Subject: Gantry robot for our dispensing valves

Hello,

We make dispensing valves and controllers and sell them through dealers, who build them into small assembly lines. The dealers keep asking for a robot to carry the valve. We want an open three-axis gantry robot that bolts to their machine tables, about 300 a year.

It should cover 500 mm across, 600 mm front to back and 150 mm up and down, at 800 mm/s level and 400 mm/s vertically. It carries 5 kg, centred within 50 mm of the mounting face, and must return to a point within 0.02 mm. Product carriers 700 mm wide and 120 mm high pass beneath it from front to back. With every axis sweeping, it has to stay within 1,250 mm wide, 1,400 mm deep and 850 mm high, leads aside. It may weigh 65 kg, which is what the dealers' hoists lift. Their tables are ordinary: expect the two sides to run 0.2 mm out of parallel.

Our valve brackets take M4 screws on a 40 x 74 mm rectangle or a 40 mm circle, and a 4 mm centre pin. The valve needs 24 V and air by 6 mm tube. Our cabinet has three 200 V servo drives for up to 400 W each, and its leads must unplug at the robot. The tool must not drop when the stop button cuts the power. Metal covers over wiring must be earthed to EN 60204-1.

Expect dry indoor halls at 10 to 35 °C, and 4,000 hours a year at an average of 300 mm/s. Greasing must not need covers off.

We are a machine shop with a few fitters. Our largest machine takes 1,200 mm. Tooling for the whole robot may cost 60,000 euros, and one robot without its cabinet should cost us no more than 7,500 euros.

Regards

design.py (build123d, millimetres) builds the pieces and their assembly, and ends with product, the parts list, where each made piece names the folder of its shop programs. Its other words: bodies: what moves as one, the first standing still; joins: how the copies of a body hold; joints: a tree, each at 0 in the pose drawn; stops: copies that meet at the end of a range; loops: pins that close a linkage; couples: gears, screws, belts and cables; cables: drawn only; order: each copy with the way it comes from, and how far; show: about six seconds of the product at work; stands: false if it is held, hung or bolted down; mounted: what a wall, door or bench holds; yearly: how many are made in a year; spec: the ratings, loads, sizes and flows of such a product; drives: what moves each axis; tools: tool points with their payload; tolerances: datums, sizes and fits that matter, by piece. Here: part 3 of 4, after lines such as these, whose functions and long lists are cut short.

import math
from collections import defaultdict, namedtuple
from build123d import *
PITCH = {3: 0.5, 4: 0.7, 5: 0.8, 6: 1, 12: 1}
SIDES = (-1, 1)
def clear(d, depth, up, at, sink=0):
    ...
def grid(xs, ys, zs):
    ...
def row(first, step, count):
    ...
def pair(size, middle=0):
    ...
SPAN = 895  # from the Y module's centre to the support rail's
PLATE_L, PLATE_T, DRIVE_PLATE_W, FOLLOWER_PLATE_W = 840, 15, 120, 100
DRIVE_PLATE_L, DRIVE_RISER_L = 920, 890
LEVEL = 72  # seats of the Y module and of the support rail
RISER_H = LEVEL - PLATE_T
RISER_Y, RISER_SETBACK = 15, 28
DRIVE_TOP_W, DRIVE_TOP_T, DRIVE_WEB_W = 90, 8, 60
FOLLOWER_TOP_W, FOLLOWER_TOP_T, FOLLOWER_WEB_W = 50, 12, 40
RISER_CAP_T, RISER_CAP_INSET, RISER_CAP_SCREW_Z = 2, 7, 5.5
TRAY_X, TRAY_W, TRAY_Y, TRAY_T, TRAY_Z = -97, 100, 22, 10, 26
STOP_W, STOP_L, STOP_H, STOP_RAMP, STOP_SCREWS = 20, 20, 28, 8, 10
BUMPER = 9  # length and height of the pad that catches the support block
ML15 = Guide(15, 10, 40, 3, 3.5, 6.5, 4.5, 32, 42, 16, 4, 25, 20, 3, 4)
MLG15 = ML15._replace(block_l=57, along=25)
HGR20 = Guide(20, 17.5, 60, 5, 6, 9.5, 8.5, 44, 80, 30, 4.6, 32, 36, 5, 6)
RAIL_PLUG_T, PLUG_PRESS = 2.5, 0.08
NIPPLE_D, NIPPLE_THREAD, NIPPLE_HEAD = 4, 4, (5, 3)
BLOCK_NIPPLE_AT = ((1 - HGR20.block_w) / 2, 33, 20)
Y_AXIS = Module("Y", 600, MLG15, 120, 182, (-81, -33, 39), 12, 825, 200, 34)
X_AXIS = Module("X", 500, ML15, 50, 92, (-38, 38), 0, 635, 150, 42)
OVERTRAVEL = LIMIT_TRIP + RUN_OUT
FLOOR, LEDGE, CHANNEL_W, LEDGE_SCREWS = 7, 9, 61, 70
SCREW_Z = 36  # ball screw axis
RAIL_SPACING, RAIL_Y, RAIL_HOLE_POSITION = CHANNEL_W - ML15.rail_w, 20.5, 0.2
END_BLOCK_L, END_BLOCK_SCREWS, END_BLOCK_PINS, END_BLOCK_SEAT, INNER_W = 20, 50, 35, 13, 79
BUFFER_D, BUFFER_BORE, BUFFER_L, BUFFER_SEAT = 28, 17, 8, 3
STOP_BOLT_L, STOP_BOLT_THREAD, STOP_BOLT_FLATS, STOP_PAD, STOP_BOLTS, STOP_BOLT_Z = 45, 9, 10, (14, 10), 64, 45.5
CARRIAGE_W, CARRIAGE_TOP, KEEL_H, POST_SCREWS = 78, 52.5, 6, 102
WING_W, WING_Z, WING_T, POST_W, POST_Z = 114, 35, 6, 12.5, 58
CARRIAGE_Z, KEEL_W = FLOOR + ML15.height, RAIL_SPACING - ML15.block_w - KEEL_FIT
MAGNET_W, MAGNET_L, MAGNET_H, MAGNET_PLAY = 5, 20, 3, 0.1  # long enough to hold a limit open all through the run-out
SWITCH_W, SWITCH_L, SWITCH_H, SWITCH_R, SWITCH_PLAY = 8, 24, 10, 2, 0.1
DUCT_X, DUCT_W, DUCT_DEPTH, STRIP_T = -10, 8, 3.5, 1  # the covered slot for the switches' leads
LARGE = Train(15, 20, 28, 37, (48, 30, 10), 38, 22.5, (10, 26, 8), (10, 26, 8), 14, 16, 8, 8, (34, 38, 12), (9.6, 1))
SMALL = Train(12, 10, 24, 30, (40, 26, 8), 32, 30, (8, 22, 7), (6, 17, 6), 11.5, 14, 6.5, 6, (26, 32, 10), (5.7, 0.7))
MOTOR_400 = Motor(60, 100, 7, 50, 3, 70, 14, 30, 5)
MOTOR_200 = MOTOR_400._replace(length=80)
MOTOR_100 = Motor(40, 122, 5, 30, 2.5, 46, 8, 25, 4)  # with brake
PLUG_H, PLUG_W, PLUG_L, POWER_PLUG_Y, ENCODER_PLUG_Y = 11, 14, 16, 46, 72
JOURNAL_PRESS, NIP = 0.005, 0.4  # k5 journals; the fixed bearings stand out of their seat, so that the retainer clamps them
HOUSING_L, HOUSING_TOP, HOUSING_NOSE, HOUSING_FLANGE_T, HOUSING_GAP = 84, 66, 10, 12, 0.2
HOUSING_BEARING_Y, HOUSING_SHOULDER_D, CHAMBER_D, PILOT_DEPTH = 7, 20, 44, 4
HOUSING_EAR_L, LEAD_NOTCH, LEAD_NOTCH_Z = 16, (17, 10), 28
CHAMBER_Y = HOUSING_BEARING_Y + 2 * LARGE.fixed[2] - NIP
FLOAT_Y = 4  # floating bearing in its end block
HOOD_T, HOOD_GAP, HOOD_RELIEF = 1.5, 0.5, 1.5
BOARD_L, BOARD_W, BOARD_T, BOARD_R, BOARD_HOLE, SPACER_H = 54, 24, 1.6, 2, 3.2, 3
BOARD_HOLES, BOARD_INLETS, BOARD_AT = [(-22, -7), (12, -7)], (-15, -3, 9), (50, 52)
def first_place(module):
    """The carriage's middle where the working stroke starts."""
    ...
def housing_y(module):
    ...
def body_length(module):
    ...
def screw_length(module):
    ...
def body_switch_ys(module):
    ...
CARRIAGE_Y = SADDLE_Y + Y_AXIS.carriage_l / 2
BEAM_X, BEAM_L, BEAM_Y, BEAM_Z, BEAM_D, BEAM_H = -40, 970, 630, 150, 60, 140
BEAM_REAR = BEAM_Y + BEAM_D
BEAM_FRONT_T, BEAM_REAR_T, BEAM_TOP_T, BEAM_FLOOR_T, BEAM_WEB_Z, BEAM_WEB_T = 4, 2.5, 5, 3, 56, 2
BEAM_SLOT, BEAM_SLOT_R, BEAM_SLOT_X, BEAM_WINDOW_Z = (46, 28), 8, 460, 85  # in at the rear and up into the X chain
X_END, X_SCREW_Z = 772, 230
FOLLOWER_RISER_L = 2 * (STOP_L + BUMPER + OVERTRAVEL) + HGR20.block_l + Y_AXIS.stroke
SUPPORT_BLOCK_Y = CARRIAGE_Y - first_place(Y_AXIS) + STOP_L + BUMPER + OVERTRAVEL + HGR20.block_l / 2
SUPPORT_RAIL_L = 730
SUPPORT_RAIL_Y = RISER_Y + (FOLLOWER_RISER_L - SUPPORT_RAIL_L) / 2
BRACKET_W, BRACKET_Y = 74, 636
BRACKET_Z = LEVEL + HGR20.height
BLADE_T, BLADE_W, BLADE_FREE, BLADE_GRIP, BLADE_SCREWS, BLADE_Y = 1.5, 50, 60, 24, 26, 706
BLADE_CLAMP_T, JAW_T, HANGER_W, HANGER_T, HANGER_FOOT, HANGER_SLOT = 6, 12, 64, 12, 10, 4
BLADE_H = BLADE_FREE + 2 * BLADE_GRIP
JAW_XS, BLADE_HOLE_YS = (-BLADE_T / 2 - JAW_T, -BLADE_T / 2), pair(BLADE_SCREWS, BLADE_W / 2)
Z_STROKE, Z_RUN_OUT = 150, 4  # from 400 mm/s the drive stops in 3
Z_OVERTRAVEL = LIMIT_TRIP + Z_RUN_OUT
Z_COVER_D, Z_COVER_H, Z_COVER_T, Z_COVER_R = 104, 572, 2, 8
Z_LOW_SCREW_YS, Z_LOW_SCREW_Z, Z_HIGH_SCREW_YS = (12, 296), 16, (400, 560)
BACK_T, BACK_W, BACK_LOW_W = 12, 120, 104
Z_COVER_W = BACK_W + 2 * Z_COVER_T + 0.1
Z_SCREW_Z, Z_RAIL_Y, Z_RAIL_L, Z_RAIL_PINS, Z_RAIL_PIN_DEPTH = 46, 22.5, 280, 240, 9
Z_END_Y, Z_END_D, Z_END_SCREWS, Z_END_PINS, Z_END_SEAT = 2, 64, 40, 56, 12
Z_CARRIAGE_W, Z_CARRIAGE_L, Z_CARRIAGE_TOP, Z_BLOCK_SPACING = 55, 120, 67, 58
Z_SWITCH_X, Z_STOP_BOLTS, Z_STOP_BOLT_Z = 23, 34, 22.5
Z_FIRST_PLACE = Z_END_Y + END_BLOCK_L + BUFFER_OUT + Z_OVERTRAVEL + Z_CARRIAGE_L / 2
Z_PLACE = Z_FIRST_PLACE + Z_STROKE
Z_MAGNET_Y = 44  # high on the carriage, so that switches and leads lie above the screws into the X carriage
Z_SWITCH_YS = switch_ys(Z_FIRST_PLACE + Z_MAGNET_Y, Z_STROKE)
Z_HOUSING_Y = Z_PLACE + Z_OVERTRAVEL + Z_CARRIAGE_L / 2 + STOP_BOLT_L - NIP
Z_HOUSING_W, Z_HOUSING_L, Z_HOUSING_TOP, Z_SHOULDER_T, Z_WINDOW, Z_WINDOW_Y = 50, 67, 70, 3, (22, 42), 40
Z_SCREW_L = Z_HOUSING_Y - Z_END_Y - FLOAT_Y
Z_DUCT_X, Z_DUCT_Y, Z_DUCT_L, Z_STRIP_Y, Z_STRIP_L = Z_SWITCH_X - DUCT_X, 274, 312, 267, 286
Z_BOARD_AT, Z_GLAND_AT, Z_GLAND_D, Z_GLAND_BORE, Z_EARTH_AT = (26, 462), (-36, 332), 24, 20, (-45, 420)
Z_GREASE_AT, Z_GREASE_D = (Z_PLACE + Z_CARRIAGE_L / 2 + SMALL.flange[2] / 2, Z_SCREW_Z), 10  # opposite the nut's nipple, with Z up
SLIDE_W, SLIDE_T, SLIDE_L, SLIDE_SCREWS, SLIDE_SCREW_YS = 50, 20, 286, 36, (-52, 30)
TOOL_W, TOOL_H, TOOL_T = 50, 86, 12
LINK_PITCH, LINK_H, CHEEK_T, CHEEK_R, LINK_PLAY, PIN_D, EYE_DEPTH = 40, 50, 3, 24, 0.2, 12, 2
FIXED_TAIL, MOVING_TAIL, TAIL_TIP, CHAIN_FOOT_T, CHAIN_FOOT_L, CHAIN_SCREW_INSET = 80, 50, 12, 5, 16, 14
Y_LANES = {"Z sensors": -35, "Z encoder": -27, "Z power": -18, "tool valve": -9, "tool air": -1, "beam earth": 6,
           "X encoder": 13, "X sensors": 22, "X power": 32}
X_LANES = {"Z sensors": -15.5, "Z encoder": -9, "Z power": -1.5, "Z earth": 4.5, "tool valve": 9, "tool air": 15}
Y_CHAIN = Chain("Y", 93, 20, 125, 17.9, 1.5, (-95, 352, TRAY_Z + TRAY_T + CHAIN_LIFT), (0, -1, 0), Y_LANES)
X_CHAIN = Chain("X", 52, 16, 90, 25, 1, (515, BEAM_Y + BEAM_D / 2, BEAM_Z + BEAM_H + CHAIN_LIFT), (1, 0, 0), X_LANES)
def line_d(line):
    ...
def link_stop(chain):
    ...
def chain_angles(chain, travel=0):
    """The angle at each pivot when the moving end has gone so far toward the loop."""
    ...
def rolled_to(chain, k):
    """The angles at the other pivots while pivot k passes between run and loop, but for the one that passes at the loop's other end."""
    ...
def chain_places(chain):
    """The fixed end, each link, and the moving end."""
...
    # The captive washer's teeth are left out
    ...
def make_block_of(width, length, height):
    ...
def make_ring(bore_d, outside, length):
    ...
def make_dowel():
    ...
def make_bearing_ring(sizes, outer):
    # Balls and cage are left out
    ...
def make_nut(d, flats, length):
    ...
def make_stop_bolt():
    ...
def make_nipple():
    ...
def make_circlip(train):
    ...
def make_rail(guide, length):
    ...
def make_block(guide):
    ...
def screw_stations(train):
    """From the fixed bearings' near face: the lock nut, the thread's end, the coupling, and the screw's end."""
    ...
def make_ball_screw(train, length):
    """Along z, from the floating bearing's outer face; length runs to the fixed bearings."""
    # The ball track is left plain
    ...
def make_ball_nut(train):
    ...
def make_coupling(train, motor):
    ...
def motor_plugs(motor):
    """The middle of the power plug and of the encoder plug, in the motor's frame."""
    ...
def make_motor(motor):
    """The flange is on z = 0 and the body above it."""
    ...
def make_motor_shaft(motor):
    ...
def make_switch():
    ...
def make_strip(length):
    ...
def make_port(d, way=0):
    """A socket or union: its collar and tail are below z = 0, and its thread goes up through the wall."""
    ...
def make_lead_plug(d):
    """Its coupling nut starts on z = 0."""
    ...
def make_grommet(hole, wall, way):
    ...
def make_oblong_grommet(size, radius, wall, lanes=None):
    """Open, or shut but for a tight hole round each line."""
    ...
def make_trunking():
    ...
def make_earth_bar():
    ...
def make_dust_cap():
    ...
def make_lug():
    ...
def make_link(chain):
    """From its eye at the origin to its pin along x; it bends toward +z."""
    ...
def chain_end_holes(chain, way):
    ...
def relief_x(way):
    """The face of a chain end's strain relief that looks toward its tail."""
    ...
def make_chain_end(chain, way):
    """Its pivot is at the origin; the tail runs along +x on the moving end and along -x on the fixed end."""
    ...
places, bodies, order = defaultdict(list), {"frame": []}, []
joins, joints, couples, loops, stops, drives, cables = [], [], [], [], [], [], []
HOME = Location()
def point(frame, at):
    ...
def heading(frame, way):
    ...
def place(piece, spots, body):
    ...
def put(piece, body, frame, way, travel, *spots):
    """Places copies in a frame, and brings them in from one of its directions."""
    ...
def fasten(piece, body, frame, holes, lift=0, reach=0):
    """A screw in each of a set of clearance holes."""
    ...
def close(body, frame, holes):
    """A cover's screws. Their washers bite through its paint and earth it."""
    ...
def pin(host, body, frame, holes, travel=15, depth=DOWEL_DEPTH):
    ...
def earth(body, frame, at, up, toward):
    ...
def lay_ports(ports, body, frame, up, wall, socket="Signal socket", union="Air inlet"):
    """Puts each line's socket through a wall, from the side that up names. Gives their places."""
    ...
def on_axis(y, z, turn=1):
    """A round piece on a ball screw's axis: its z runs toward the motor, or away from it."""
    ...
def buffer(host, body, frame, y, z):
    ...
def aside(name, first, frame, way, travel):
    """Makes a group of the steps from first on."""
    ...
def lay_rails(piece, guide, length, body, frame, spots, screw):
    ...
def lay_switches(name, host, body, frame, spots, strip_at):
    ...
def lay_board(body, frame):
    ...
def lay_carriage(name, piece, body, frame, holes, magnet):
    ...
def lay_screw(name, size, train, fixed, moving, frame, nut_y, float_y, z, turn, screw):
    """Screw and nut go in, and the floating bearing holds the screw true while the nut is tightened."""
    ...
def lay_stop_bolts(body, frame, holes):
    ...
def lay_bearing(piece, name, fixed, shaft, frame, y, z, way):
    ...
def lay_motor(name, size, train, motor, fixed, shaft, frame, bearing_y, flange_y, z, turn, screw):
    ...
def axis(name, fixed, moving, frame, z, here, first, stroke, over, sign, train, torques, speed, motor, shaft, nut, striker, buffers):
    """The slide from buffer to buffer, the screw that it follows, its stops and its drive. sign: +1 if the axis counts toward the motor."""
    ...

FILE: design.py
def lay_module(module, fixed, moving, frame, here, sign, motor, turn, torques, block_piece, carriage_piece, cover_screw):
    """Builds an X or Y module on the bench, and sets it on its seat as a unit."""
    name, start, housing_at = module.name, len(order), frame * Pos(0, housing_y(module), 0)
    body, = put(f"{name} body", fixed, frame, "+Z", 40)
    lay_rails(f"{name} rail", ML15, module.rail_l, fixed, frame, [Pos(x, RAIL_Y, FLOOR) for x in pair(RAIL_SPACING)], "Screw M3x12")
    lay_switches(name, body, fixed, frame, [Pos(0, y, FLOOR - DUCT_DEPTH) for y in body_switch_ys(module)], (DUCT_X, RAIL_Y + module.rail_l / 2, FLOOR))
    for y in pair(module.block_spacing, here):
        put(block_piece, moving, frame, "+Y", body_length(module) - y + 40, *[Pos(x, y, FLOOR) for x in pair(RAIL_SPACING)])
    striker = lay_carriage(name, carriage_piece, moving, frame * Pos(0, here, 0), carriage_holes(module), (0, 0, CARRIAGE_Z - KEEL_H))

    first = len(order)
    block, = put("End block", fixed, frame, "-Y", 40)
    end_buffer = buffer(block, fixed, frame, END_BLOCK_L, SCREW_Z)
    aside(f"{name} end block", first, frame, "-Y", 40)
    pin(body, fixed, frame, END_BLOCK_HOLES["dowels"], 25)
    fasten("Screw M5x35", fixed, frame, END_BLOCK_HOLES["body"])
    shaft, nut = lay_screw(name, "", LARGE, fixed, moving, frame, here + module.carriage_l / 2, FLOAT_Y, SCREW_Z, 0, "Screw M4x20")

    first = len(order)
    put("Motor housing", fixed, housing_at, "+Y", 100)
    for k in range(2):
        lay_bearing("Fixed bearing", name, fixed, shaft, housing_at, HOUSING_BEARING_Y + k * LARGE.fixed[2], SCREW_Z, "+Y")
    put("Retainer", fixed, housing_at, "+Y", 80, on_axis(CHAMBER_Y + NIP, SCREW_Z))
    fasten("Screw M3x30", fixed, housing_at, HOUSING_HOLES["retainer"])
    stop_bolt = lay_stop_bolts(fixed, housing_at, HOUSING_HOLES["stop bolts"])
    aside(f"{name} bearing unit", first, frame, "+Y", 140)
    pin(body, fixed, housing_at, HOUSING_HOLES["dowels"], 25)
    fasten("Screw M5x20", fixed, housing_at, HOUSING_HOLES["body"])
    put("End cap", fixed, frame, "-Y", 20)  # only now: the anvil backs the screw's end while the fixed bearings are pressed on
    fasten("Button screw M4x12", fixed, frame, END_CAP_HOLES["block"])

    parts, motor_at = lay_motor(name, "", LARGE, motor, fixed, shaft, housing_at, HOUSING_BEARING_Y, HOUSING_L, SCREW_Z, turn, "Screw M5x16")
    lay_board(fixed, housing_at * HOUSING_BOARD)
    put(f"{name} cover", fixed, frame, "+Z", 40)
    fasten(cover_screw, fixed, frame, cover_holes(module)["ends"])
    cover_at = housing_at * Pos(0, -module.lap, 0)
    put("Motor cover", fixed, cover_at, "+Z", 80)
    close(fixed, cover_at, MOTOR_COVER_HOLES)
    aside(f"{name} module", start, frame, "+Z", 40)
    axis(name, fixed, moving, frame, SCREW_Z, here, first_place(module), module.stroke, OVERTRAVEL, sign, LARGE, torques, 800, parts, shaft, nut, striker, (end_buffer, stop_bolt))
    return motor_at


def lay_chain(chain, fixed, moving):
    """Screws down both ends of a chain and snaps its links in between. Gives the body and place of each."""
    spots, angles = chain_places(chain), chain_angles(chain)
    links = [fixed, *[f"{chain.name} link {k + 1}" for k in range(chain.links)], moving]
    put(f"{chain.name} chain fixed end", fixed, spots[0], "+Z", 60)
    fasten("Screw M4x10", fixed, spots[0], chain_end_holes(chain, -1)["foot"])
    put(f"{chain.name} chain moving end", moving, spots[-1], "-X", 70)
    fasten("Screw M4x10", moving, spots[-1], chain_end_holes(chain, 1)["foot"])
    for k in range(chain.links):
        order.append({"put": place(f"{chain.name} chain link", [spots[k + 1]], links[k + 1]), "in_place": "opened"})
    stroke = next(joint["range"] for joint in joints if joint["name"] == chain.name)
    servo = next(drive["by"] for drive in drives if drive["joint"] == chain.name)  # the chain rolls only with its axis, which the motor holds
    for k, (one, other) in zip(range(chain.links), zip(*[chain_angles(chain, sum(chain.heading) * end) for end in stroke])):
        hinge = {"name": links[k + 1], "type": "hinge", "on": links[k], "moves": links[k + 1], "at": point(spots[k + 1], (0, 0, 0)),
                 "axis": heading(spots[0], "-Y"), "range": [round(end - angles[k], 2) for end in (0, link_stop(chain))]}
        if abs(one - other) > chain.bend - 1:  # the axis rolls this pivot from stop to stop, after those before it
            joints.append({**hinge, "after": {links[j + 1]: round(angle - angles[j], 3) for j, angle in rolled_to(chain, k).items()}, "holds_by": servo})
            stops.extend({"joint": hinge["name"], "at": end, "between": [f"{chain.name} chain link-{j}" for j in (k + 1, k)]} for end in hinge["range"])
        else:  # at the chain's ends and in its middle the links allow more than the stroke asks of them
            joints.append({**hinge, "limp": True})
    loops.append({"between": links[-2:], "at": point(spots[-1], (0, 0, 0)), "axis": heading(spots[0], "-Y")})
    return list(zip(links, spots))


def lay_caps(name, frame, web, length):
    for y, turn in ((RISER_SETBACK, 0), (length - RISER_SETBACK, 180)):
        cap = frame * RISER * Pos(0, y, 0) * Rot(0, 0, turn) * Rot(90, 0, 0)
        put(f"{name} riser cap", "frame", cap, "+Z", 40)
        fasten("Button screw M4x10", "frame", cap, clear(4, RISER_CAP_T, "+Z", grid(riser_cap_xs(web), [RISER_CAP_SCREW_Z], [RISER_CAP_T])))


def lay_plate(name, frame, riser_holes, holes):
    pin(f"{name} riser-1", "frame", frame * RISER, riser_holes["plate dowels"])
    put(f"{name} plate", "frame", frame, "-Z", 20)
    fasten("Screw M6x20", "frame", frame, holes["riser"])


# The drive side: riser, tray, Y module and plate.
RISER, TRAY = Pos(0, RISER_Y, PLATE_T), Pos(TRAY_X, TRAY_Y, TRAY_Z)
put("Drive riser", "frame", RISER, "+Z", 60)
lay_caps("Drive", HOME, DRIVE_WEB_W, DRIVE_RISER_L)
put("Chain tray", "frame", TRAY, "+Z", 60)
fasten("Screw M5x12", "frame", TRAY, TRAY_HOLES["shelf"])
pin("Drive riser-1", "frame", RISER, DRIVE_RISER_HOLES["dowels"])
Y_MOTOR = lay_module(Y_AXIS, "frame", "beam", Y_MODULE, Y_PLACE, 1, MOTOR_400, -90, (1.27, 3.8), "Y guide block", "Y carriage", "Black cover screw M3x8")
fasten("Screw M5x16", "frame", RISER, DRIVE_RISER_HOLES["body"])
BASE_LUG = earth("frame", RISER, DRIVE_RISER_HOLES["earth"].at[0], "-Z", "-X")
lay_plate("Drive", HOME, DRIVE_RISER_HOLES, DRIVE_PLATE_HOLES)
aside("drive base", 0, HOME, "+Z", 80)

# The follower side: riser, rail, stops and plate.
FOLLOWER, start = Pos(SPAN, 0, 0), len(order)
SUPPORT = FOLLOWER * Pos(0, SUPPORT_BLOCK_Y, LEVEL)
put("Follower riser", "frame", FOLLOWER * RISER, "+Z", 60)
lay_caps("Follower", FOLLOWER, FOLLOWER_WEB_W, FOLLOWER_RISER_L)
rail_tops = lay_rails("Support rail", HGR20, SUPPORT_RAIL_L, "frame", FOLLOWER, [Pos(0, SUPPORT_RAIL_Y, LEVEL)], "Screw M5x20")
joins.extend([cap, "Support rail-1", "press"] for cap in put("Rail plug", "frame", FOLLOWER, "+Z", 10, *[Pos(x, y, z - RAIL_PLUG_T) for x, y, z in rail_tops]))
put("Support block", "beam", SUPPORT, "+Y", 220)
put("Grease nipple", "beam", SUPPORT, "-X", 10, facing(BLOCK_NIPPLE_AT, "-X"))
for y, turn, end in zip(STOP_YS, (0, 180), joints[0]["range"]):
    spot = FOLLOWER * RISER * Pos(0, y, RISER_H) * Rot(0, 0, turn)
    stop, = put("Rail stop", "frame", spot, "+Z", 30)
    bumper, = put("Bumper", "frame", spot, "+Y", 15, Pos(0, (STOP_L + BUMPER) / 2, STOP_H - BUMPER))
    joins.append([bumper, stop, "glue"])
    stops.append({"joint": "Y", "at": end, "between": ["Support block-1", bumper]})
fasten("Screw M4x20", "frame", FOLLOWER * RISER, clear(4, FOLLOWER_TOP_T, "-Z", grid(pair(STOP_SCREWS), STOP_YS, [RISER_H - FOLLOWER_TOP_T])))
lay_plate("Follower", FOLLOWER, FOLLOWER_RISER_HOLES, FOLLOWER_PLATE_HOLES)
aside("follower base", start, HOME, "+Z", 110)

# The beam, its blade, and the X module.
SADDLE, BRACKET, BEAM = Pos(0, CARRIAGE_Y, LEVEL + POST_Z), Pos(SPAN, BRACKET_Y, BRACKET_Z), Pos(BEAM_X, BEAM_Y, BEAM_Z)
HANGER, BLADE = Pos(SPAN, BEAM_REAR, BEAM_Z), Pos(SPAN - BLADE_T / 2, BLADE_Y, BRACKET_Z) * Location(Plane.YZ)
put("Saddle", "beam", SADDLE, "+Z", 30)
fasten("Screw M5x25", "beam", SADDLE, SADDLE_HOLES["posts"])
put("Follower bracket", "beam", BRACKET, "+Z", 30)
fasten("Screw M5x25", "beam", BRACKET, BRACKET_HOLES["block"])
put("Beam", "beam", BEAM, "+Z", 80)
fasten("Screw M6x25", "beam", SADDLE, SADDLE_HOLES["beam"])
put("Follower hanger", "beam", HANGER, "+Y", 30)
put("Washer", "beam", HANGER, "+Y", 10, *[facing(at, "+Y") for at in HANGER_SLOTS.at])
fasten("Screw M6x25", "beam", HANGER, HANGER_SLOTS, WASHER[2])
put("Follower blade", "beam", BLADE, "+X", 60)
for z in (0, BLADE_H - BLADE_GRIP):
    put("Blade clamp", "beam", BLADE, "+X", 60, Pos(0, z, BLADE_T))
    fasten("Screw M6x20", "beam", BLADE, clear(6, BLADE_CLAMP_T, "+Z", grid(BLADE_HOLE_YS, [z + BLADE_GRIP / 2], [BLADE_T + BLADE_CLAMP_T])))
put("Beam end plate", "beam", BEAM * Pos(BEAM_L, 0, 0), "+X", 20)
fasten("Button screw M5x16", "beam", BEAM * Pos(BEAM_L, 0, 0), BEAM_END_HOLES["beam"])
put("Y chain bracket", "beam", BEAM, "-X", 30)
fasten("Button screw M5x12", "beam", BEAM, Y_ANGLE_HOLES["beam"])
pin("Beam-1", "beam", BEAM, BEAM_HOLES["dowels"])
X_MOTOR = lay_module(X_AXIS, "beam", "head", X_MODULE, X_PLACE, -1, MOTOR_200, 0, (0.64, 1.9), "Guide block", "Carriage", "Cover screw M3x8")
fasten("Screw M5x12", "beam", BEAM, BEAM_HOLES["body"])

# The beam's rear: trunking, junction, grommets and earth lugs.
TRUNKING, JUNCTION, start = Pos(TRUNK_X, BEAM_REAR, BEAM_Z + TRUNK_Z), Pos(JUNCTION_X, BEAM_REAR, BEAM_Z), len(order)
put("Junction bracket", "beam", JUNCTION, "+Y", 30)
JUNCTION_SPOTS = lay_ports(JUNCTION_PORTS, "beam", JUNCTION, "+X", ANGLE_T)
aside("junction", start, HOME, "+Y", 30)
fasten("Button screw M5x12", "beam", JUNCTION, JUNCTION_HOLES["beam"])
for line, spot in JUNCTION_SPOTS.items():
    if line != "tool air":
        put("Power plug" if "power" in line else "Signal plug", "beam", spot, "+Z", 15, Pos(0, 0, PORT_NOSE - LEAD_PLUG_ON))
joins.append([*put("Trunking", "beam", TRUNKING, "+Y", 20), "Beam-1", "glue"])
for piece, way, spot in (("Rear grommet", "+Y", Pos(BEAM_SLOT_X, BEAM_REAR, BEAM_Z + BEAM_WINDOW_Z) * Location(Plane.XZ)),
                         ("Top grommet", "+Z", Pos(BEAM_SLOT_X, BEAM_Y + BEAM_D / 2, BEAM_Z + BEAM_H - BEAM_TOP_T))):
    joins.append([*put(piece, "beam", HOME, way, 15, spot), "Beam-1", "snap"])
BEAM_LUGS = [earth("beam", BEAM, at, "+Y", toward) for at, toward in zip(BEAM_HOLES["earth"].at, ("-X", "+X"))]

# The Z unit, built on the bench.
Z_CARRIAGE, Z_HOUSING, Z_END = (Z_UNIT * Pos(0, y, 0) for y in (Z_PLACE, Z_HOUSING_Y, Z_END_Y))
SLIDE, unit_start = Z_UNIT * Pos(0, 0, Z_CARRIAGE_TOP), len(order)
TOOL_PLATE = SLIDE * Pos(0, TOOL_H / 2, SLIDE_T)
put("Z back plate", "head", Z_UNIT, "+Z", 30)
pin("Z back plate-1", "head", Z_UNIT, BACK_HOLES["rail dowels"], depth=Z_RAIL_PIN_DEPTH)
lay_rails("Z rail", ML15, Z_RAIL_L, "head", Z_UNIT, [Pos(0, Z_RAIL_Y, 0)], "Screw M3x12")
lay_switches("Z", "Z back plate-1", "head", Z_UNIT, [Pos(Z_SWITCH_X, y, -DUCT_DEPTH) * Rot(0, 0, 180) for y in Z_SWITCH_YS], (Z_DUCT_X, Z_STRIP_Y, 0))
for y in pair(Z_BLOCK_SPACING, Z_PLACE):
    put("Guide block", "slide", Z_UNIT, "+Y", Z_COVER_H - y + 30, Pos(0, y, 0))
z_carriage = lay_carriage("Z", "Z carriage", "slide", Z_CARRIAGE, Z_CARRIAGE_HOLES, (Z_SWITCH_X, Z_MAGNET_Y, ML15.height - KEEL_H))
start = len(order)
put("Z end block", "head", Z_END, "-Y", 40)
z_buffer = buffer("Z end block-1", "head", Z_END, END_BLOCK_L, Z_SCREW_Z)
aside("Z end block", start, Z_UNIT, "-Y", 40)
pin("Z back plate-1", "head", Z_END, Z_END_HOLES["dowels"], 25)
fasten("Screw M5x40", "head", Z_END, Z_END_HOLES["plate"])
z_shaft, z_nut = lay_screw("Z", "Z ", SMALL, "head", "slide", Z_UNIT, Z_PLACE + Z_CARRIAGE_L / 2, Z_END_Y + FLOAT_Y, Z_SCREW_Z, 180, "Screw M4x16")
start = len(order)
put("Z housing", "head", Z_HOUSING, "+Z", 30)
for k in (1, 0):
    lay_bearing("Z fixed bearing", "Z", "head", z_shaft, Z_HOUSING, k * SMALL.fixed[2], Z_SCREW_Z, "-Y")
put("Z retainer", "head", Z_HOUSING, "-Y", 20, on_axis(0, Z_SCREW_Z, -1))
fasten("Screw M3x16", "head", Z_HOUSING * on_axis(0, Z_SCREW_Z, -1), Z_RETAINER_HOLES["housing"])
z_stop_bolt = lay_stop_bolts("head", Z_HOUSING, Z_HOUSING_HOLES["stop bolts"])
aside("Z bearing unit", start, Z_UNIT, "+Y", 100)
pin("Z back plate-1", "head", Z_HOUSING, Z_HOUSING_HOLES["dowels"], 25)
fasten("Screw M5x16", "head", Z_UNIT, BACK_HOLES["housing"])
joins.append([*put("Dust cap", "head", Z_END, "-Y", 15, on_axis(0, Z_SCREW_Z)), "Z end block-1", "press"])
lay_board("head", Z_UNIT * Z_BOARD)
z_motor, Z_MOTOR = lay_motor("Z", "Z ", SMALL, MOTOR_100, "head", z_shaft, Z_HOUSING, 0, Z_HOUSING_L, Z_SCREW_Z, 0, "Screw M4x12")  # takes a 200 long bit
put("Z cover lug", "head", Z_UNIT, "+Z", 30, *[Pos(side * BACK_W / 2, Z_LOW_SCREW_YS[1], 0) * Rot(0, 0, 90 - 90 * side) for side in SIDES])
fasten("Screw M4x20", "head", Z_UNIT, BACK_HOLES["lugs"])
Z_EARTH = earth("head", Z_UNIT, BACK_HOLES["earth"].at[0], "+Z", "-Y")
joins.append([*put("Grommet", "head", Z_UNIT, "+Z", 20, Pos(*Z_GLAND_AT, -BACK_T)), "Z back plate-1", "snap"])
start = len(order)
put("Z slide", "slide", SLIDE, "+Z", 30)
pin("Z slide-1", "slide", SLIDE, SLIDE_HOLES["tool dowels"])
aside("Z slide", start, SLIDE, "+Z", 30)
fasten("Screw M5x25", "slide", SLIDE, SLIDE_HOLES["carriage"])
put("Tool plate", "slide", TOOL_PLATE, "+Z", 20)
fasten("Screw M4x16", "slide", TOOL_PLATE, TOOL_PLATE_HOLES["slide"])
aside("Z unit", unit_start, Z_UNIT, "+Z", 30)
fasten("Screw M5x16", "head", Z_UNIT, BACK_HOLES["posts"], reach=Z_END_D)
axis("Z", "head", "slide", Z_UNIT, Z_SCREW_Z, Z_PLACE, Z_FIRST_PLACE, Z_STROKE, Z_OVERTRAVEL, 1, SMALL, (0.32, 0.95), 400,
     z_motor, z_shaft, z_nut, z_carriage, (z_buffer, z_stop_bolt))
X_ANGLE, start = Z_UNIT * Pos(*X_ANGLE_AT, -BACK_T) * Rot(-90, 0, 0), len(order)
put("X chain bracket", "head", X_ANGLE, "+Y", 30)
TOOL_SPOTS = lay_ports(TOOL_PORTS, "head", X_ANGLE, "+Y", ANGLE_T, "Tool socket", "Air outlet")
aside("X chain bracket", start, X_ANGLE, "+Y", 30)
fasten("Button screw M5x12", "head", X_ANGLE, X_ANGLE_HOLES["plate"])

# Chains, connector box and Z cover.
Y_LINKS = lay_chain(Y_CHAIN, "frame", "beam")
X_LINKS = lay_chain(X_CHAIN, "beam", "head")
BOX = Pos(TRAY_X, BOX_Y, TRAY_Z)
CLAMP, BAR = BOX * Pos(0, CLAMP_T / 2, BOX_LINE_Z), BOX * Pos(0, EARTH_BAR_Y, BOX_H)
for turn in (180, 0):
    put("Cable clamp", "frame", CLAMP, "+Z", 90, Rot(turn, 0, 0))
fasten("Screw M4x45", "frame", CLAMP, CLAMP_HOLES["tray"])
start = len(order)
put("Connector box", "frame", BOX, "+Y", 120)
BOX_SPOTS = {**lay_ports(REAR_PORTS, "frame", BOX, "-Y", HOOD_T), **lay_ports(SIDE_PORTS, "frame", BOX, "+X", HOOD_T)}
joins.append([*put("Window grommet", "frame", BOX, "+X", 15, Location(Plane.YZ) * Pos(BOX_WINDOW_Y, BOX_LINE_Z, BOX_W / 2 - HOOD_T)), "Connector box-1", "snap"])
put("Earth bar", "frame", BAR, "+Z", 15)
fasten("Earthing screw M4x6", "frame", BOX, BOX_EARTH)
earth("frame", BAR, (EARTH_BAR_XS[1], 0, EARTH_BAR[2]), "+Z", "+Y")  # for the cabinet's earth wire
BAR_LUGS = [earth("frame", BAR, (x, 0, EARTH_BAR[2]), "+Z", "-Y") for x in EARTH_BAR_XS[2:4]]
aside("connector box", start, HOME, "+Y", 160)
close("frame", BOX, BOX_HOLES)
put("Z cover", "head", Z_UNIT, "+Z", 120)
close("head", Z_UNIT, Z_COVER_HOLES)
joins.append([*put("Grease plug", "head", Z_UNIT, "-X", 10, facing((-Z_COVER_W / 2, *Z_GREASE_AT), "+X")), "Z cover-1", "snap"])
Z_CAP = Z_UNIT * Location(Plane((0, Z_COVER_H, 0), x_dir=(-1, 0, 0), z_dir=(0, 1, 0)))
put("Z cap", "head", Z_CAP, "+Z", 30)
fasten("Cover screw M3x8", "head", Z_CAP, Z_CAP_HOLES["plate"])

# ---------------------------------------------------------------- cables
# Supply rails, all from the controller's own cabinet, each cable through its own socket of the connector box:
#   200 V three-phase from the Y drive, 2.6 A rated, 7.8 A peak: Y power cable, 4 x 0.75 mm2, to the Y motor.
#   200 V three-phase from the X drive, 1.5 A rated, 4.6 A peak: X power cable, 4 x 0.75 mm2, through the Y chain.
#   200 V three-phase from the Z drive, 1.1 A rated, 3.3 A peak: Z power cable, 6 x 0.5 mm2, through both chains.
#   24 V 0.3 A from the Z drive's brake output: two cores of the Z power cable, to the brake.
#   5 V 0.2 A from each drive's encoder port: one screened cable to each encoder.
#   24 V 0.05 A from the I/O supply: one five-core cable to each sensor board, which feeds three Hall switches and returns their signals to three inputs.
#     The switches are normally closed, so a cut lead or a loose plug stops the axis as a limit does.
#   24 V 1 A from the dispenser's output: tool cable to the socket on the Z unit. Air at 5 bar takes the same way.
#   Protective earth: each motor's on the earth pole of its own socket. The frame's comes to the earth bar, and goes on by one wire a screw
#     to the drive riser, to the beam, and from the beam to the Z unit. Seats, threads and the spots under lugs and bar are masked in coating.
# The cabinet fuses each rail. The lamps of the sensor boards are for service, and are read with the covers off.
# Moves are ramped at 5 m/s2; peak thrust is kept for a limit or the stop button.
# Each drive trips on overload. The stop button's safety relay in the cabinet cuts all three drives and the brake supply, so that the brake closes.
GREY = "grey plastic"
LINE_FINISH = {"power": "black rubber", "encoder": "black rubber", "air": "blue plastic", "earth": "green plastic"}
INLET_Z = BOARD_T + 2.4
BEAM_WAYS = {"Z sensors": (-12, -7), "Z encoder": (8, -6), "Z power": (-12, 1), "Z earth": (8, 0), "tool valve": (-12, 8), "tool air": (8, 7)}  # places in the grommets


def via(body, frame, *stations):
    return [[body, point(frame, at), heading(frame, way)] for at, way in stations]

def cable(line, *runs):
    cables.append({"d": line_d(line), "finish": LINE_FINISH.get(line.split()[1], GREY), "through": [station for run in runs for station in run]})


def port_tail(body, spot, way="-Z"):
    return via(body, spot, ((0, 0, -PORT_TAIL), way))


def lug_end(body, lug, way="-Y"):
    return via(body, lug, ((0, 15, 2), way))


def through_chain(links, lane):
    """From strain relief to strain relief."""
    xs = [relief_x(-1), *[LINK_PITCH / 2] * (len(links) - 2), relief_x(1)]
    return [station for x, (body, spot) in zip(xs, links) for station in via(body, spot, ((x, lane, 0), "+X"))]


def y_lane(line):
    return Y_CHAIN.origin[0] + Y_LANES[line]


def from_box(line):
    """From a socket in the box's rear, through the clamp."""
    x, z = CLAMP_LANES[line], REAR_PORTS[line][2]
    return port_tail("frame", BOX_SPOTS[line]) + via("frame", BOX, ((x, 48, z), "-Y"), ((x, CLAMP_T, BOX_LINE_Z), "-Y"), ((x, 0, BOX_LINE_Z), "-Y"))


def to_beam(line):
    """Along the tray and through the Y chain."""
    x, low = y_lane(line), TRAY_Z + TRAY_T + 4
    return (via("frame", HOME, ((x, BOX_Y - 110, low), "-Y"), ((x, Y_CHAIN.origin[1] + 120, low), "-Y"))
            + through_chain(Y_LINKS, Y_LANES[line]) + via(*Y_LINKS[-1], ((MOVING_TAIL, Y_LANES[line], 0), "+X")))


def turn_down(line, radius, z):
    """A quarter turn from the Y chain's end, and down to the height z."""
    x, y = y_lane(line), Y_CHAIN_END.Y + MOVING_TAIL + radius
    return via("beam", HOME, ((x, y, Y_CHAIN_END.Z - radius), "-Z"), ((x, y, z), "-Z"))


def to_head(line):
    """In at the beam's rear, out at its top, and through the X chain."""
    (dx, up), z = BEAM_WAYS[line], BEAM_Z + BEAM_WINDOW_Z
    return (via("beam", HOME, ((BEAM_SLOT_X + dx, BEAM_REAR, z + up), (0, -8, 1)), ((BEAM_SLOT_X + dx, BEAM_Y + BEAM_D / 2 + up, BEAM_Z + BEAM_H - BEAM_TOP_T / 2), "+Z"))
            + through_chain(X_LINKS, X_LANES[line]))


def from_junction(line):
    y, z = BEAM_REAR + JUNCTION_PORTS[line][1], BEAM_Z + BEAM_WINDOW_Z + BEAM_WAYS[line][1]
    return port_tail("beam", JUNCTION_SPOTS[line]) + via("beam", HOME, ((BEAM_SLOT_X - 37, y, z), "+X")) + to_head(line)


def into_head(dx, dy, *spots):
    """Through the back plate's grommet, and up past the spots."""
    x, y = Z_GLAND_AT[0] + dx, Z_GLAND_AT[1] + dy
    return via("head", Z_UNIT, ((x, y, -45), "+Z"), ((x, y, 0), "+Z"), *[(at, "+Y") for at in spots])


def plug(body, frame, motor, which, offset, way):
    """A cable's end on a motor's power plug (0) or encoder plug (1)."""
    return via(body, frame, (tuple(u + v for u, v in zip(motor_plugs(motor)[which], offset)), way))


def board_outlet(body, board):
    return via(body, board, ((BOARD_L / 2, 0, INLET_Z), "-X"))


def board_inlet(body, board, x):
    return via(body, board, ((x, BOARD_W / 2, INLET_Z), "-Y"))


def switch_leads(body, frame, module):
    """Along the covered slot, and through the notch in the housing's ear."""
    housing, low, strip_end = housing_y(module), FLOOR - DUCT_DEPTH + 1.2, RAIL_Y + module.rail_l
    for y, lane, side, inlet in zip(body_switch_ys(module), row(DUCT_X - 2.4, 2.4, 3), row(-37.5, 2.2, 3), BOARD_INLETS):
        cable("switch lead",
              via(body, frame, ((-SWITCH_W / 2, y, low), (-1, 1, 0)), ((lane, y + 14, low), "+Y"), ((lane, strip_end, low), "+Y"),
                  ((lane, strip_end + 11, FLOOR + 2), (0, 3, 2)), ((side, housing - 1, LEAD_NOTCH_Z), "+Y"), ((side, housing + BOARD_AT[0] + inlet - 11, LEAD_NOTCH_Z + 1), "+Y")),
              board_inlet(body, frame * Pos(0, housing, 0) * HOUSING_BOARD, inlet))


# The Y axis's own lines cross the box and leave by its window.
Y_HOUSING, X_HOUSING = Y_MODULE * Pos(0, housing_y(Y_AXIS), 0), X_MODULE * Pos(0, housing_y(X_AXIS), 0)
for line, end in zip(Y_LINES, (
        via("frame", Y_HOUSING, ((7, HOUSING_L + 1, -6), (5, 10, 2))) + plug("frame", Y_MOTOR, MOTOR_400, 0, (0, 0, -PLUG_L / 2), "+Z"),
        plug("frame", Y_MOTOR, MOTOR_400, 1, (0, 0, -PLUG_L / 2), "+Z"),
        via("frame", Y_HOUSING, ((-29, HOUSING_L + 28, -9), "+Y"), ((-37, HOUSING_L + 54, 14), "+Z"), ((-37, HOUSING_L + 24, BOARD_AT[1]), "-Y"))
        + board_outlet("frame", Y_HOUSING * HOUSING_BOARD))):
    cable(line, port_tail("frame", BOX_SPOTS[line]), via("frame", BOX, ((BOX_W / 2, BOX_WINDOW_Y + WINDOW_LANES[line], BOX_LINE_Z), "+X")), end)

# The Y chain's leads: to the X module, and to the junction.
X_PLUG_Z = X_SCREW_Z + motor_plugs(MOTOR_200)[0][0]
for line, end in (
        *[(line, plug("beam", X_MOTOR, MOTOR_200, k, (0, PLUG_W / 2, 0), "-Y")) for k, line in enumerate(("X power", "X encoder"))],
        ("X sensors", via("beam", X_HOUSING, ((-36, HOUSING_L + 59, 30), "+Z"), ((-36, HOUSING_L + 37, BOARD_AT[1]), "-Y")) + board_outlet("beam", X_HOUSING * HOUSING_BOARD))):
    cable(line, from_box(line), to_beam(line), turn_down(line, 44, X_PLUG_Z + 36), via("beam", HOME, ((y_lane(line), BEAM_REAR - 2, X_PLUG_Z), "-Y")), end)
for line, spot in JUNCTION_SPOTS.items():
    y, z, mouth = BEAM_REAR + 14, BEAM_Z + TRUNK_Z + X_LANES[line], PORT_NOSE + (LEAD_PLUG_L - LEAD_PLUG_ON) * (line != "tool air")
    cable(line, from_box(line), to_beam(line), turn_down(line, 24, z + 24),
          via("beam", HOME, *[((x, y, z), "+X") for x in (y_lane(line) + 24, *pair(TRUNK_L, TRUNK_X))]), via("beam", spot, ((0, 0, mouth), "-Z")))

# The X chain's leads: from the junction to the head.
cable("Z power", from_junction("Z power"), into_head(-4, -3.5, (-41, 362, 32), (-32, 420, 37)), plug("head", Z_MOTOR, MOTOR_100, 0, (0, 0, -PLUG_L / 2), "+Z"))
cable("Z encoder", from_junction("Z encoder"), into_head(4.5, -3.5, (-32, 378, 50), (-36, 465, 50)), plug("head", Z_MOTOR, MOTOR_100, 1, (0, 0, -PLUG_L / 2), "+Z"))
cable("Z sensors", from_junction("Z sensors"), into_head(4, 4.5, (-32, 355, 17), (-32, 430, 10)), board_outlet("head", Z_UNIT * Z_BOARD))
for line, spot in TOOL_SPOTS.items():
    cable(line, from_junction(line), via(*X_LINKS[-1], ((MOVING_TAIL + 15, X_LANES[line], 0), "+X")),
          via("head", spot, ((0, 0, -PORT_TAIL - 25), "+Z")), port_tail("head", spot, "+Z"))

# Earth wires and the switches' leads.
cable("base earth", lug_end("frame", BAR_LUGS[1], "+Y"), via("frame", BOX, ((33, -11, 56), "-Z"), ((50, -11, 32), "+X")), lug_end("frame", BASE_LUG))
cable("beam earth", lug_end("frame", BAR_LUGS[0], "+Y"), to_beam("beam earth"), via("beam", BEAM, ((-28, BEAM_D + 8, BEAM_H - 4), "+X")), lug_end("beam", BEAM_LUGS[0]))
cable("Z earth", lug_end("beam", BEAM_LUGS[1], "+Y"), via("beam", HOME, ((BEAM_SLOT_X + 18, BEAM_REAR + 22, BEAM_Z + BEAM_WINDOW_Z + 22), "-Z")), to_head("Z earth"),
      into_head(-4, 5.5, (-43, 352, 12)), lug_end("head", Z_EARTH))
switch_leads("frame", Y_MODULE, Y_AXIS)
switch_leads("beam", X_MODULE, X_AXIS)
for y, lane, inlet in zip(Z_SWITCH_YS, row(Z_DUCT_X + 2.4, -2.4, 3), BOARD_INLETS):
    cable("switch lead", via("head", Z_UNIT * Pos(0, 0, 1.2 - DUCT_DEPTH), ((Z_SWITCH_X + SWITCH_W / 2, y, 0), (1, 1, 0)), ((lane, y + 14, 0), "+Y"),
                             ((lane, Z_STRIP_Y + Z_STRIP_L / 2, 0), "+Y"), ((lane, Z_STRIP_Y + Z_STRIP_L / 2 + 11, DUCT_DEPTH + 1), (0, 2, 1))),
          board_inlet("head", Z_UNIT * Z_BOARD, inlet))

SELF_SETTING = {"Y": (8, 10), "X": (5, 7)}  # pivots that stay in the loop and take up what is left


def pose(x, y, z):
    move = {"X": x, "Y": y, "Z": z}
    for chain, travel in ((Y_CHAIN, -y), (X_CHAIN, x)):
        for k, (now, drawn) in enumerate(zip(chain_angles(chain, travel)[:-1], chain_angles(chain))):
            if k not in SELF_SETTING[chain.name]:
                move[f"{chain.name} link {k + 1}"] = round(now - drawn, 3)
    return move


def program(corners):
    """Straight moves between corners (x, y, z, speed), in steps of half a link so that the chains roll."""
    moves = []
    for a, b in zip(corners, corners[1:]):
        count = max(1, round(max(abs(b[0] - a[0]), abs(b[1] - a[1])) / (LINK_PITCH / 2)))
        seconds = round(math.dist(a[:3], b[:3]) / b[3] / count, 3)
        moves += [{"move": pose(*[u + (v - u) * (k + 1) / count for u, v in zip(a[:3], b[:3])]), "seconds": seconds, "steady": True} for k in range(count)]
    return moves


BEAD = [(0, 0, 0, 0), (40, -160, 0, 400), (40, -160, -130, 260), (280, -160, -130, 260), (280, -440, -130, 260),
        (40, -440, -130, 260), (40, -160, -130, 260), (40, -160, 0, 260), (0, 0, 0, 400)]

if __name__ == "__main__":
    def copies(piece, shape):
        return [spot * shape for spot in places[piece]]

    assembly = Compound(children=[
        *copies("Drive plate", make_drive_plate()),  # Drive plate
        *copies("Follower plate", make_follower_plate()),  # Follower plate
        *copies("Drive riser", make_drive_riser()),  # Drive riser
        *copies("Follower riser", make_follower_riser()),  # Follower riser
        *copies("Drive riser cap", make_drive_riser_cap()),  # Drive riser cap
        *copies("Follower riser cap", make_follower_riser_cap()),  # Follower riser cap
        *copies("Chain tray", make_chain_tray()),  # Chain tray
        *copies("Rail stop", make_rail_stop()),  # Rail stop
        *copies("Connector box", make_connector_box()),  # Connector box
        *copies("Cable clamp", make_cable_clamp()),  # Cable clamp
        *copies("Y body", make_y_body()),  # Y body
        *copies("X body", make_x_body()),  # X body
        *copies("Y cover", make_y_cover()),  # Y cover
        *copies("X cover", make_x_cover()),  # X cover
        *copies("End block", make_end_block()),  # End block
        *copies("End cap", make_end_cap()),  # End cap
        *copies("Motor housing", make_motor_housing()),  # Motor housing
        *copies("Retainer", make_retainer()),  # Retainer
        *copies("Collar", make_collar()),  # Collar
        *copies("Carriage", make_carriage()),  # Carriage
        *copies("Y carriage", make_y_carriage()),  # Y carriage
        *copies("Motor cover", make_motor_cover()),  # Motor cover
        *copies("Sensor board", make_sensor_board()),  # Sensor board
        *copies("Saddle", make_saddle()),  # Saddle
        *copies("Follower bracket", make_follower_bracket()),  # Follower bracket
        *copies("Follower hanger", make_follower_hanger()),  # Follower hanger
        *copies("Follower blade", make_follower_blade()),  # Follower blade
        *copies("Blade clamp", make_blade_clamp()),  # Blade clamp
        *copies("Beam", make_beam()),  # Beam
        *copies("Beam end plate", make_beam_end_plate()),  # Beam end plate
        *copies("Y chain bracket", make_y_chain_bracket()),  # Y chain bracket
        *copies("X chain bracket", make_x_chain_bracket()),  # X chain bracket
        *copies("Junction bracket", make_junction_bracket()),  # Junction bracket
        *copies("Z back plate", make_z_back_plate()),  # Z back plate
        *copies("Z end block", make_z_end_block()),  # Z end block
        *copies("Z housing", make_z_housing()),  # Z housing
        *copies("Z retainer", make_z_retainer()),  # Z retainer
        *copies("Z collar", make_z_collar()),  # Z collar
        *copies("Z carriage", make_z_carriage()),  # Z carriage
        *copies("Z slide", make_z_slide()),  # Z slide
        *copies("Tool plate", make_tool_plate()),  # Tool plate
        *copies("Z cover", make_z_cover()),  # Z cover
        *copies("Z cover lug", make_z_cover_lug()),  # Z cover lug
        *copies("Z cap", make_z_cap()),  # Z cap
        *copies("Y rail", make_rail(ML15, Y_AXIS.rail_l)),  # Y rail
        *copies("X rail", make_rail(ML15, X_AXIS.rail_l)),  # X rail
        *copies("Z rail", make_rail(ML15, Z_RAIL_L)),  # Z rail
        *copies("Guide block", make_block(ML15)),  # Guide block
        *copies("Y guide block", make_block(MLG15)),  # Y guide block
        *copies("Support rail", make_rail(HGR20, SUPPORT_RAIL_L)),  # Support rail
        *copies("Support block", make_block(HGR20)),  # Support block
        *copies("Rail plug", make_ring(0, HGR20.bore + PLUG_PRESS, RAIL_PLUG_T)),  # Rail plug
        *copies("Y ball screw", make_ball_screw(LARGE, screw_length(Y_AXIS))),  # Y ball screw
        *copies("X ball screw", make_ball_screw(LARGE, screw_length(X_AXIS))),  # X ball screw
        *copies("Z ball screw", make_ball_screw(SMALL, Z_SCREW_L)),  # Z ball screw
        *copies("Ball nut", make_ball_nut(LARGE)),  # Ball nut
        *copies("Z ball nut", make_ball_nut(SMALL)),  # Z ball nut
        *copies("Grease nipple", make_nipple()),  # Grease nipple
        *copies("Fixed bearing inner ring", make_bearing_ring(LARGE.fixed, False)),  # Fixed bearing inner ring
        *copies("Fixed bearing outer ring", make_bearing_ring(LARGE.fixed, True)),  # Fixed bearing outer ring
        *copies("Floating bearing inner ring", make_bearing_ring(LARGE.floating, False)),  # Floating bearing inner ring
        *copies("Floating bearing outer ring", make_bearing_ring(LARGE.floating, True)),  # Floating bearing outer ring
        *copies("Z fixed bearing inner ring", make_bearing_ring(SMALL.fixed, False)),  # Z fixed bearing inner ring
        *copies("Z fixed bearing outer ring", make_bearing_ring(SMALL.fixed, True)),  # Z fixed bearing outer ring
        *copies("Z floating bearing inner ring", make_bearing_ring(SMALL.floating, False)),  # Z floating bearing inner ring
        *copies("Z floating bearing outer ring", make_bearing_ring(SMALL.floating, True)),  # Z floating bearing outer ring
        *copies("Lock nut", make_nut(LARGE.fixed[0], LARGE.lock_af, LARGE.lock_l)),  # Lock nut
        *copies("Z lock nut", make_nut(SMALL.fixed[0], SMALL.lock_af, SMALL.lock_l)),  # Z lock nut
        *copies("Circlip", make_circlip(LARGE)),  # Circlip
        *copies("Z circlip", make_circlip(SMALL)),  # Z circlip
        *copies("Coupling", make_coupling(LARGE, MOTOR_400)),  # Coupling
        *copies("Z coupling", make_coupling(SMALL, MOTOR_100)),  # Z coupling
        *copies("Y motor", make_motor(MOTOR_400)),  # Y motor
        *copies("Y motor shaft", make_motor_shaft(MOTOR_400)),  # Y motor shaft
        *copies("X motor", make_motor(MOTOR_200)),  # X motor
        *copies("X motor shaft", make_motor_shaft(MOTOR_200)),  # X motor shaft
        *copies("Z motor", make_motor(MOTOR_100)),  # Z motor
        *copies("Z motor shaft", make_motor_shaft(MOTOR_100)),  # Z motor shaft
        *copies("Buffer", make_ring(BUFFER_BORE, BUFFER_D - 0.1, BUFFER_L)),  # Buffer
        *copies("Stop bolt", make_stop_bolt()),  # Stop bolt
        *copies("Bumper", make_block_of(STOP_W, BUMPER, BUMPER)),  # Bumper
        *copies("Hall switch", make_switch()),  # Hall switch
        *copies("Magnet", make_block_of(MAGNET_W, MAGNET_L, MAGNET_H)),  # Magnet
        *copies("Y lead strip", make_strip(Y_AXIS.rail_l)),  # Y lead strip
        *copies("X lead strip", make_strip(X_AXIS.rail_l)),  # X lead strip
        *copies("Z lead strip", make_strip(Z_STRIP_L)),  # Z lead strip
        *copies("Spacer", make_ring(BOARD_HOLE, 6, SPACER_H)),  # Spacer
        *copies("Y chain link", make_link(Y_CHAIN)),  # Y chain link
        *copies("Y chain fixed end", make_chain_end(Y_CHAIN, -1)),  # Y chain fixed end
        *copies("Y chain moving end", make_chain_end(Y_CHAIN, 1)),  # Y chain moving end
        *copies("X chain link", make_link(X_CHAIN)),  # X chain link
        *copies("X chain fixed end", make_chain_end(X_CHAIN, -1)),  # X chain fixed end
        *copies("X chain moving end", make_chain_end(X_CHAIN, 1)),  # X chain moving end
        *copies("Power socket", make_port(16)),  # Power socket
        *copies("Signal socket", make_port(12)),  # Signal socket
        *copies("Air inlet", make_port(12, 4)),  # Air inlet
        *copies("Air outlet", make_port(12, 4)),  # Air outlet
        *copies("Tool socket", make_port(12)),  # Tool socket
        *copies("Power plug", make_lead_plug(16)),  # Power plug
        *copies("Signal plug", make_lead_plug(12)),  # Signal plug
        *copies("Panel nut M16", make_nut(16, 19, PORT_NUT)),  # Panel nut M16
        *copies("Panel nut M12", make_nut(12, 16, PORT_NUT)),  # Panel nut M12
        *copies("Dust cap", make_dust_cap()),  # Dust cap
        *copies("Grommet", make_grommet(Z_GLAND_D, BACK_T, Z_GLAND_BORE)),  # Grommet
        *copies("Window grommet", make_oblong_grommet(BOX_WINDOW, BOX_WINDOW_R, HOOD_T, WINDOW_LANES)),  # Window grommet
        *copies("Rear grommet", make_oblong_grommet(BEAM_SLOT, BEAM_SLOT_R, BEAM_REAR_T)),  # Rear grommet
        *copies("Top grommet", make_oblong_grommet(BEAM_SLOT, BEAM_SLOT_R, BEAM_TOP_T)),  # Top grommet
        *copies("Grease plug", make_grommet(Z_GREASE_D, Z_COVER_T, 0)),  # Grease plug
        *copies("Trunking", make_trunking()),  # Trunking
        *copies("Earth bar", make_earth_bar()),  # Earth bar
        *copies("Earth lug", make_lug()),  # Earth lug
        *copies("Earthing screw M3x6", make_locking_screw(3, 6)),  # Earthing screw M3x6
        *copies("Earthing screw M4x6", make_locking_screw(4, 6)),  # Earthing screw M4x6
        *copies("Cover screw M3x8", make_locking_screw(3, 8)),  # Cover screw M3x8
        *copies("Black cover screw M3x8", make_locking_screw(3, 8)),  # Black cover screw M3x8
        *copies("Dowel", make_dowel()),  # Dowel
        *copies("Washer", make_ring(*WASHER)),  # Washer
        *copies("Screw M3x12", make_screw(3, 12)),  # Screw M3x12
        *copies("Screw M3x16", make_screw(3, 16)),  # Screw M3x16
        *copies("Screw M3x30", make_screw(3, 30)),  # Screw M3x30
        *copies("Screw M4x10", make_screw(4, 10)),  # Screw M4x10
        *copies("Screw M4x12", make_screw(4, 12)),  # Screw M4x12
        *copies("Screw M4x16", make_screw(4, 16)),  # Screw M4x16
        *copies("Screw M4x20", make_screw(4, 20)),  # Screw M4x20
        *copies("Screw M4x45", make_screw(4, 45)),  # Screw M4x45
        *copies("Screw M5x12", make_screw(5, 12)),  # Screw M5x12
        *copies("Screw M5x16", make_screw(5, 16)),  # Screw M5x16
        *copies("Screw M5x20", make_screw(5, 20)),  # Screw M5x20
        *copies("Screw M5x25", make_screw(5, 25)),  # Screw M5x25
        *copies("Screw M5x35", make_screw(5, 35)),  # Screw M5x35
        *copies("Screw M5x40", make_screw(5, 40)),  # Screw M5x40
        *copies("Screw M6x20", make_screw(6, 20)),  # Screw M6x20
        *copies("Screw M6x25", make_screw(6, 25)),  # Screw M6x25
        *copies("Button screw M3x6", make_screw(3, 6, True)),  # Button screw M3x6
        *copies("Button screw M3x10", make_screw(3, 10, True)),  # Button screw M3x10
        *copies("Button screw M4x10", make_screw(4, 10, True)),  # Button screw M4x10
        *copies("Button screw M4x12", make_screw(4, 12, True)),  # Button screw M4x12
        *copies("Button screw M5x12", make_screw(5, 12, True)),  # Button screw M5x12
        *copies("Button screw M5x16", make_screw(5, 16, True)),  # Button screw M5x16
    ])

# ---------------------------------------------------------------- product
PLATE, PROFILE, SHEET = "aluminium 6061-T6", "aluminium 6063-T6", "aluminium 5052-H32"
STEEL, STEEL_SHEET = "free-cutting steel 11SMnPb30", "mild steel S235"
SILVER, BLACK, WHITE, CHAIN_BLACK = "anodised aluminium", "#2b2b2d anodised", "white paint", "#2a2a2a plastic"
MADE = [
    (PLATE, SILVER, ["Drive plate", "Follower plate", "Chain tray", "Rail stop", "Follower bracket", "Z back plate", "Z end block",
                     "Z housing", "Z carriage", "Z slide", "Tool plate", "Follower hanger", "Z cover lug"]),
    (PLATE, BLACK, ["End block", "Motor housing"]),
    ("ABS", "white plastic", ["Z cap"]),
    (PROFILE, SILVER, ["Drive riser", "Follower riser", "Beam"]),
    (PROFILE, BLACK, ["Y body", "X body", "Y cover", "X cover", "Carriage", "Y carriage", "Saddle"]),
    (SHEET, SILVER, ["Drive riser cap", "Follower riser cap", "Beam end plate", "Blade clamp"]),
    (SHEET, BLACK, ["End cap"]),
    (SHEET, WHITE, ["Z cover", "Motor cover", "Connector box", "Junction bracket"]),
    (STEEL_SHEET, WHITE, ["Y chain bracket", "X chain bracket"]),
    (STEEL, "blackened steel", ["Retainer", "Z retainer", "Collar", "Z collar"]),
    ("stainless spring steel 301", "stainless steel", ["Follower blade"]),
    ("acetal (POM)", "black plastic", ["Cable clamp"]),
    ("FR4", "green plastic", ["Sensor board"])]


def bought(name, grams, material="steel", finish=None, **more):
    return {"bought": name, "grams": grams, "material": material, "finish": finish or material, **more}


def thread(male, d, pitch, start, end):
    return {"male": male, "d": d, "pitch": pitch, "from": list(start), "to": list(end)}


def block_threads(guide):
    return [thread(False, guide.thread, PITCH[guide.thread], (x, y, z), (x, y, z - guide.deep)) for x, y, z in block_holes(guide, [0], [0], guide.height)]


def lock_thread(train, length):
    nut, end, _, _ = screw_stations(train)
    return [thread(True, train.fixed[0], 1, (0, 0, length + end), (0, 0, length + nut - 3))]


def through_thread(male, d, pitch, length):
    return [thread(male, d, pitch, (0, 0, 0), (0, 0, length))]


def nipple_thread(at, inward):
    return [thread(False, NIPPLE_D, PITCH[NIPPLE_D], at, (at[0] + inward * (NIPPLE_THREAD + 1.5), *at[1:]))]


def port(name, grams, d):
    return bought(name, grams, "brass", "nickel", threads=through_thread(True, d, 1, PORT_NOSE))


def body_tolerances(module):
    """The rails' tapped holes are placed from the rail seat, its shoulder and the free end, all in one set-up."""
    datums = [[RAIL_SPACING / 2, RAIL_Y, FLOOR], [CHANNEL_W / 2, RAIL_Y, (FLOOR + LEDGE) / 2], [0, 0, FLOOR / 2]]
    return {"general": "ISO 2768-mK", "datums": datums,
            "features": [{"at": [x, y, z / 2], "d": ML15.screw, "position": RAIL_HOLE_POSITION} for x, y, z in body_holes(module)["rails"].at]}


SMALL_GUIDE, LONG_GUIDE = (f"linear guide {name}, preloaded, with built-in lubricator for 20,000 km" for name in ("ML15", "MLG15"))
LARGE_GUIDE = "linear guide HGH20CA with steel scrapers"

LARGE_SCREW, SMALL_SCREW = (f"ball screw {train.d} x {train.lead} C5, preloaded flanged nut and ground ends to drawing" for train in (LARGE, SMALL))
SERVO = {"Y": "AC servo motor 200 V 400 W 1.27 N m with 17 bit encoder", "X": "AC servo motor 200 V 200 W 0.64 N m with 17 bit encoder",
         "Z": "AC servo motor 200 V 100 W 0.32 N m with 17 bit encoder and 24 V brake"}
BEARINGS = {"Fixed bearing": ("sealed angular contact ball bearing 7000-2RS 10x26x8, matched back to back, light preload", 6, 13),
            "Z fixed bearing": ("sealed angular contact ball bearing 708-2RS 8x22x7, matched back to back, light preload", 4, 8),
            "Floating bearing": ("BEARING 6000", 6, 13), "Z floating bearing": ("sealed deep groove ball bearing 606-2RS 6x17x6", 2, 4)}
BOUGHT = {
    "Y rail": bought(LONG_GUIDE, 880), "X rail": bought(SMALL_GUIDE, 680), "Z rail": bought(SMALL_GUIDE, 300),
    "Guide block": bought(SMALL_GUIDE, 63, threads=block_threads(ML15)),
    "Y guide block": bought(LONG_GUIDE, 93, threads=block_threads(MLG15)),
    "Support rail": bought(LARGE_GUIDE, 1610),
    "Support block": bought(LARGE_GUIDE, 310, finish="blackened steel", threads=block_threads(HGR20) + nipple_thread(BLOCK_NIPPLE_AT, 1)),
    "Rail plug": bought("rail hole plug C5", 0.5, "aluminium"),
    **{f"{module.name} ball screw": bought(LARGE_SCREW, grams, threads=lock_thread(LARGE, screw_length(module))) for module, grams in ((Y_AXIS, 1100), (X_AXIS, 875))},
    "Z ball screw": bought(SMALL_SCREW, 285, threads=lock_thread(SMALL, Z_SCREW_L)),
    **{piece: bought(name, grams, threads=nipple_thread((train.flange[0] / 2, 0, train.flange[2] / 2), -1))
       for piece, name, grams, train in (("Ball nut", LARGE_SCREW, 190, LARGE), ("Z ball nut", SMALL_SCREW, 120, SMALL))},
    # The X and Y nuts are greased through their module's side slot, with a needle nozzle.
    "Grease nipple": bought("funnel grease nipple M4", 1, finish="zinc steel", threads=through_thread(True, NIPPLE_D, PITCH[NIPPLE_D], -NIPPLE_THREAD)),
    **{f"{piece} {ring} ring": bought(name, grams) for piece, (name, *weights) in BEARINGS.items() for ring, grams in zip(("inner", "outer"), weights)},
    "Lock nut": bought("bearing lock nut M10x1 with set screw and brass pad", 9, finish="blackened steel", threads=through_thread(False, 10, 1, LARGE.lock_l)),
    "Z lock nut": bought("bearing lock nut M8x1 with set screw and brass pad", 6, finish="blackened steel", threads=through_thread(False, 8, 1, SMALL.lock_l)),
    "Circlip": bought("circlip DIN 471 10x1", 0.4, "spring steel", "blackened steel", flexible=True),
    "Z circlip": bought("circlip DIN 471 6x0.7", 0.1, "spring steel", "blackened steel", flexible=True),
    "Coupling": bought("double disc coupling 34 x 38, clamp hubs 8 and 14, 5 N m", 65, "aluminium"),
    "Z coupling": bought("double disc coupling 26 x 32, clamp hubs 6 and 8, 2 N m", 35, "aluminium"),
    **{f"{name} motor": bought(SERVO[name], grams, "aluminium", "black paint") for name, grams in (("Y", 1150), ("X", 760), ("Z", 620))},
    **{f"{name} motor shaft": bought(SERVO[name], grams) for name, grams in (("Y", 97), ("X", 85), ("Z", 34))},
    "Buffer": bought("urethane buffer ring 28 x 17 x 8", 4, "TPU", "#d9a441 plastic"),
    "Stop bolt": bought("stop bolt M6, 45 long, with urethane pad 14 x 10", 29, finish="zinc steel", threads=through_thread(True, 6, 1, -STOP_BOLT_THREAD)),
    "Bumper": bought("urethane pad 20 x 9 x 9", 2, "TPU", "white plastic"),
    "Hall switch": bought("Hall switch 24 V NPN, normally closed, 10 mA, with lead and plug", 5, "PBT-GF30", "black plastic"),
    "Magnet": bought("neodymium bar magnet 20 x 5 x 3", 2.3, finish="nickel"),
    **{f"{name} lead strip": bought("rubber strip 8 x 1", grams, "rubber NBR", "black rubber") for name, grams in (("Y", 8), ("X", 6), ("Z", 3))},
    "Spacer": bought("nylon spacer 3.2 x 6 x 3", 0.1, "PA6", "white plastic"),
    **{f"{chain.name} chain {piece}": bought(f"energy chain {LINK_H} x {chain.width}, pitch {LINK_PITCH}, bend radius {chain.radius}, self-supporting, ends with strain relief",
                                             grams, "PA6-GF30", CHAIN_BLACK)
       for chain, grams in ((Y_CHAIN, 44), (X_CHAIN, 36)) for piece in ("link", "fixed end", "moving end")},
    "Power socket": port("panel socket M16 on its lead, 5 poles and earth, keyed, 250 V 10 A", 30, 16),
    "Signal socket": port("panel socket M12x1 on its lead, 8 poles, keyed, 30 V 2 A", 16, 12),
    "Tool socket": port("panel socket M12x1 on its lead, 4 poles, keyed, 60 V 4 A", 16, 12),
    **{piece: port("bulkhead push-in union M12x1 for 6 mm tube", 18, 12) for piece in ("Air inlet", "Air outlet")},
    **{piece: bought(name, grams, "TPU", "black plastic", threads=through_thread(False, d, 1, LEAD_PLUG_ON + 0.5)) for piece, name, grams, d in (
        ("Power plug", "plug M16 moulded on its lead, 5 poles and earth, keyed, 250 V 10 A", 28, 16), ("Signal plug", "plug M12x1 moulded on its lead, 8 poles, keyed, 30 V 2 A", 15, 12))},
    **{f"Panel nut M{d}": bought(f"panel nut M{d}x1", 4, "brass", "nickel", threads=through_thread(False, d, 1, PORT_NUT)) for d in (12, 16)},
    "Dust cap": bought("rubber end cover for a 17 bore", 0.5, "rubber NBR", "black rubber"),
    "Grommet": bought("slit rubber grommet 20 for a 24 hole", 3, "rubber", "black rubber"),
    "Window grommet": bought("split rubber cable entry for a 56 x 20 opening, gripping three cables", 5, "rubber", "black rubber"),
    **{piece: bought(f"rubber edge grommet for a 46 x 28 opening in a {wall} wall", 2, "rubber", "black rubber") for piece, wall in (("Rear grommet", BEAM_REAR_T), ("Top grommet", BEAM_TOP_T))},
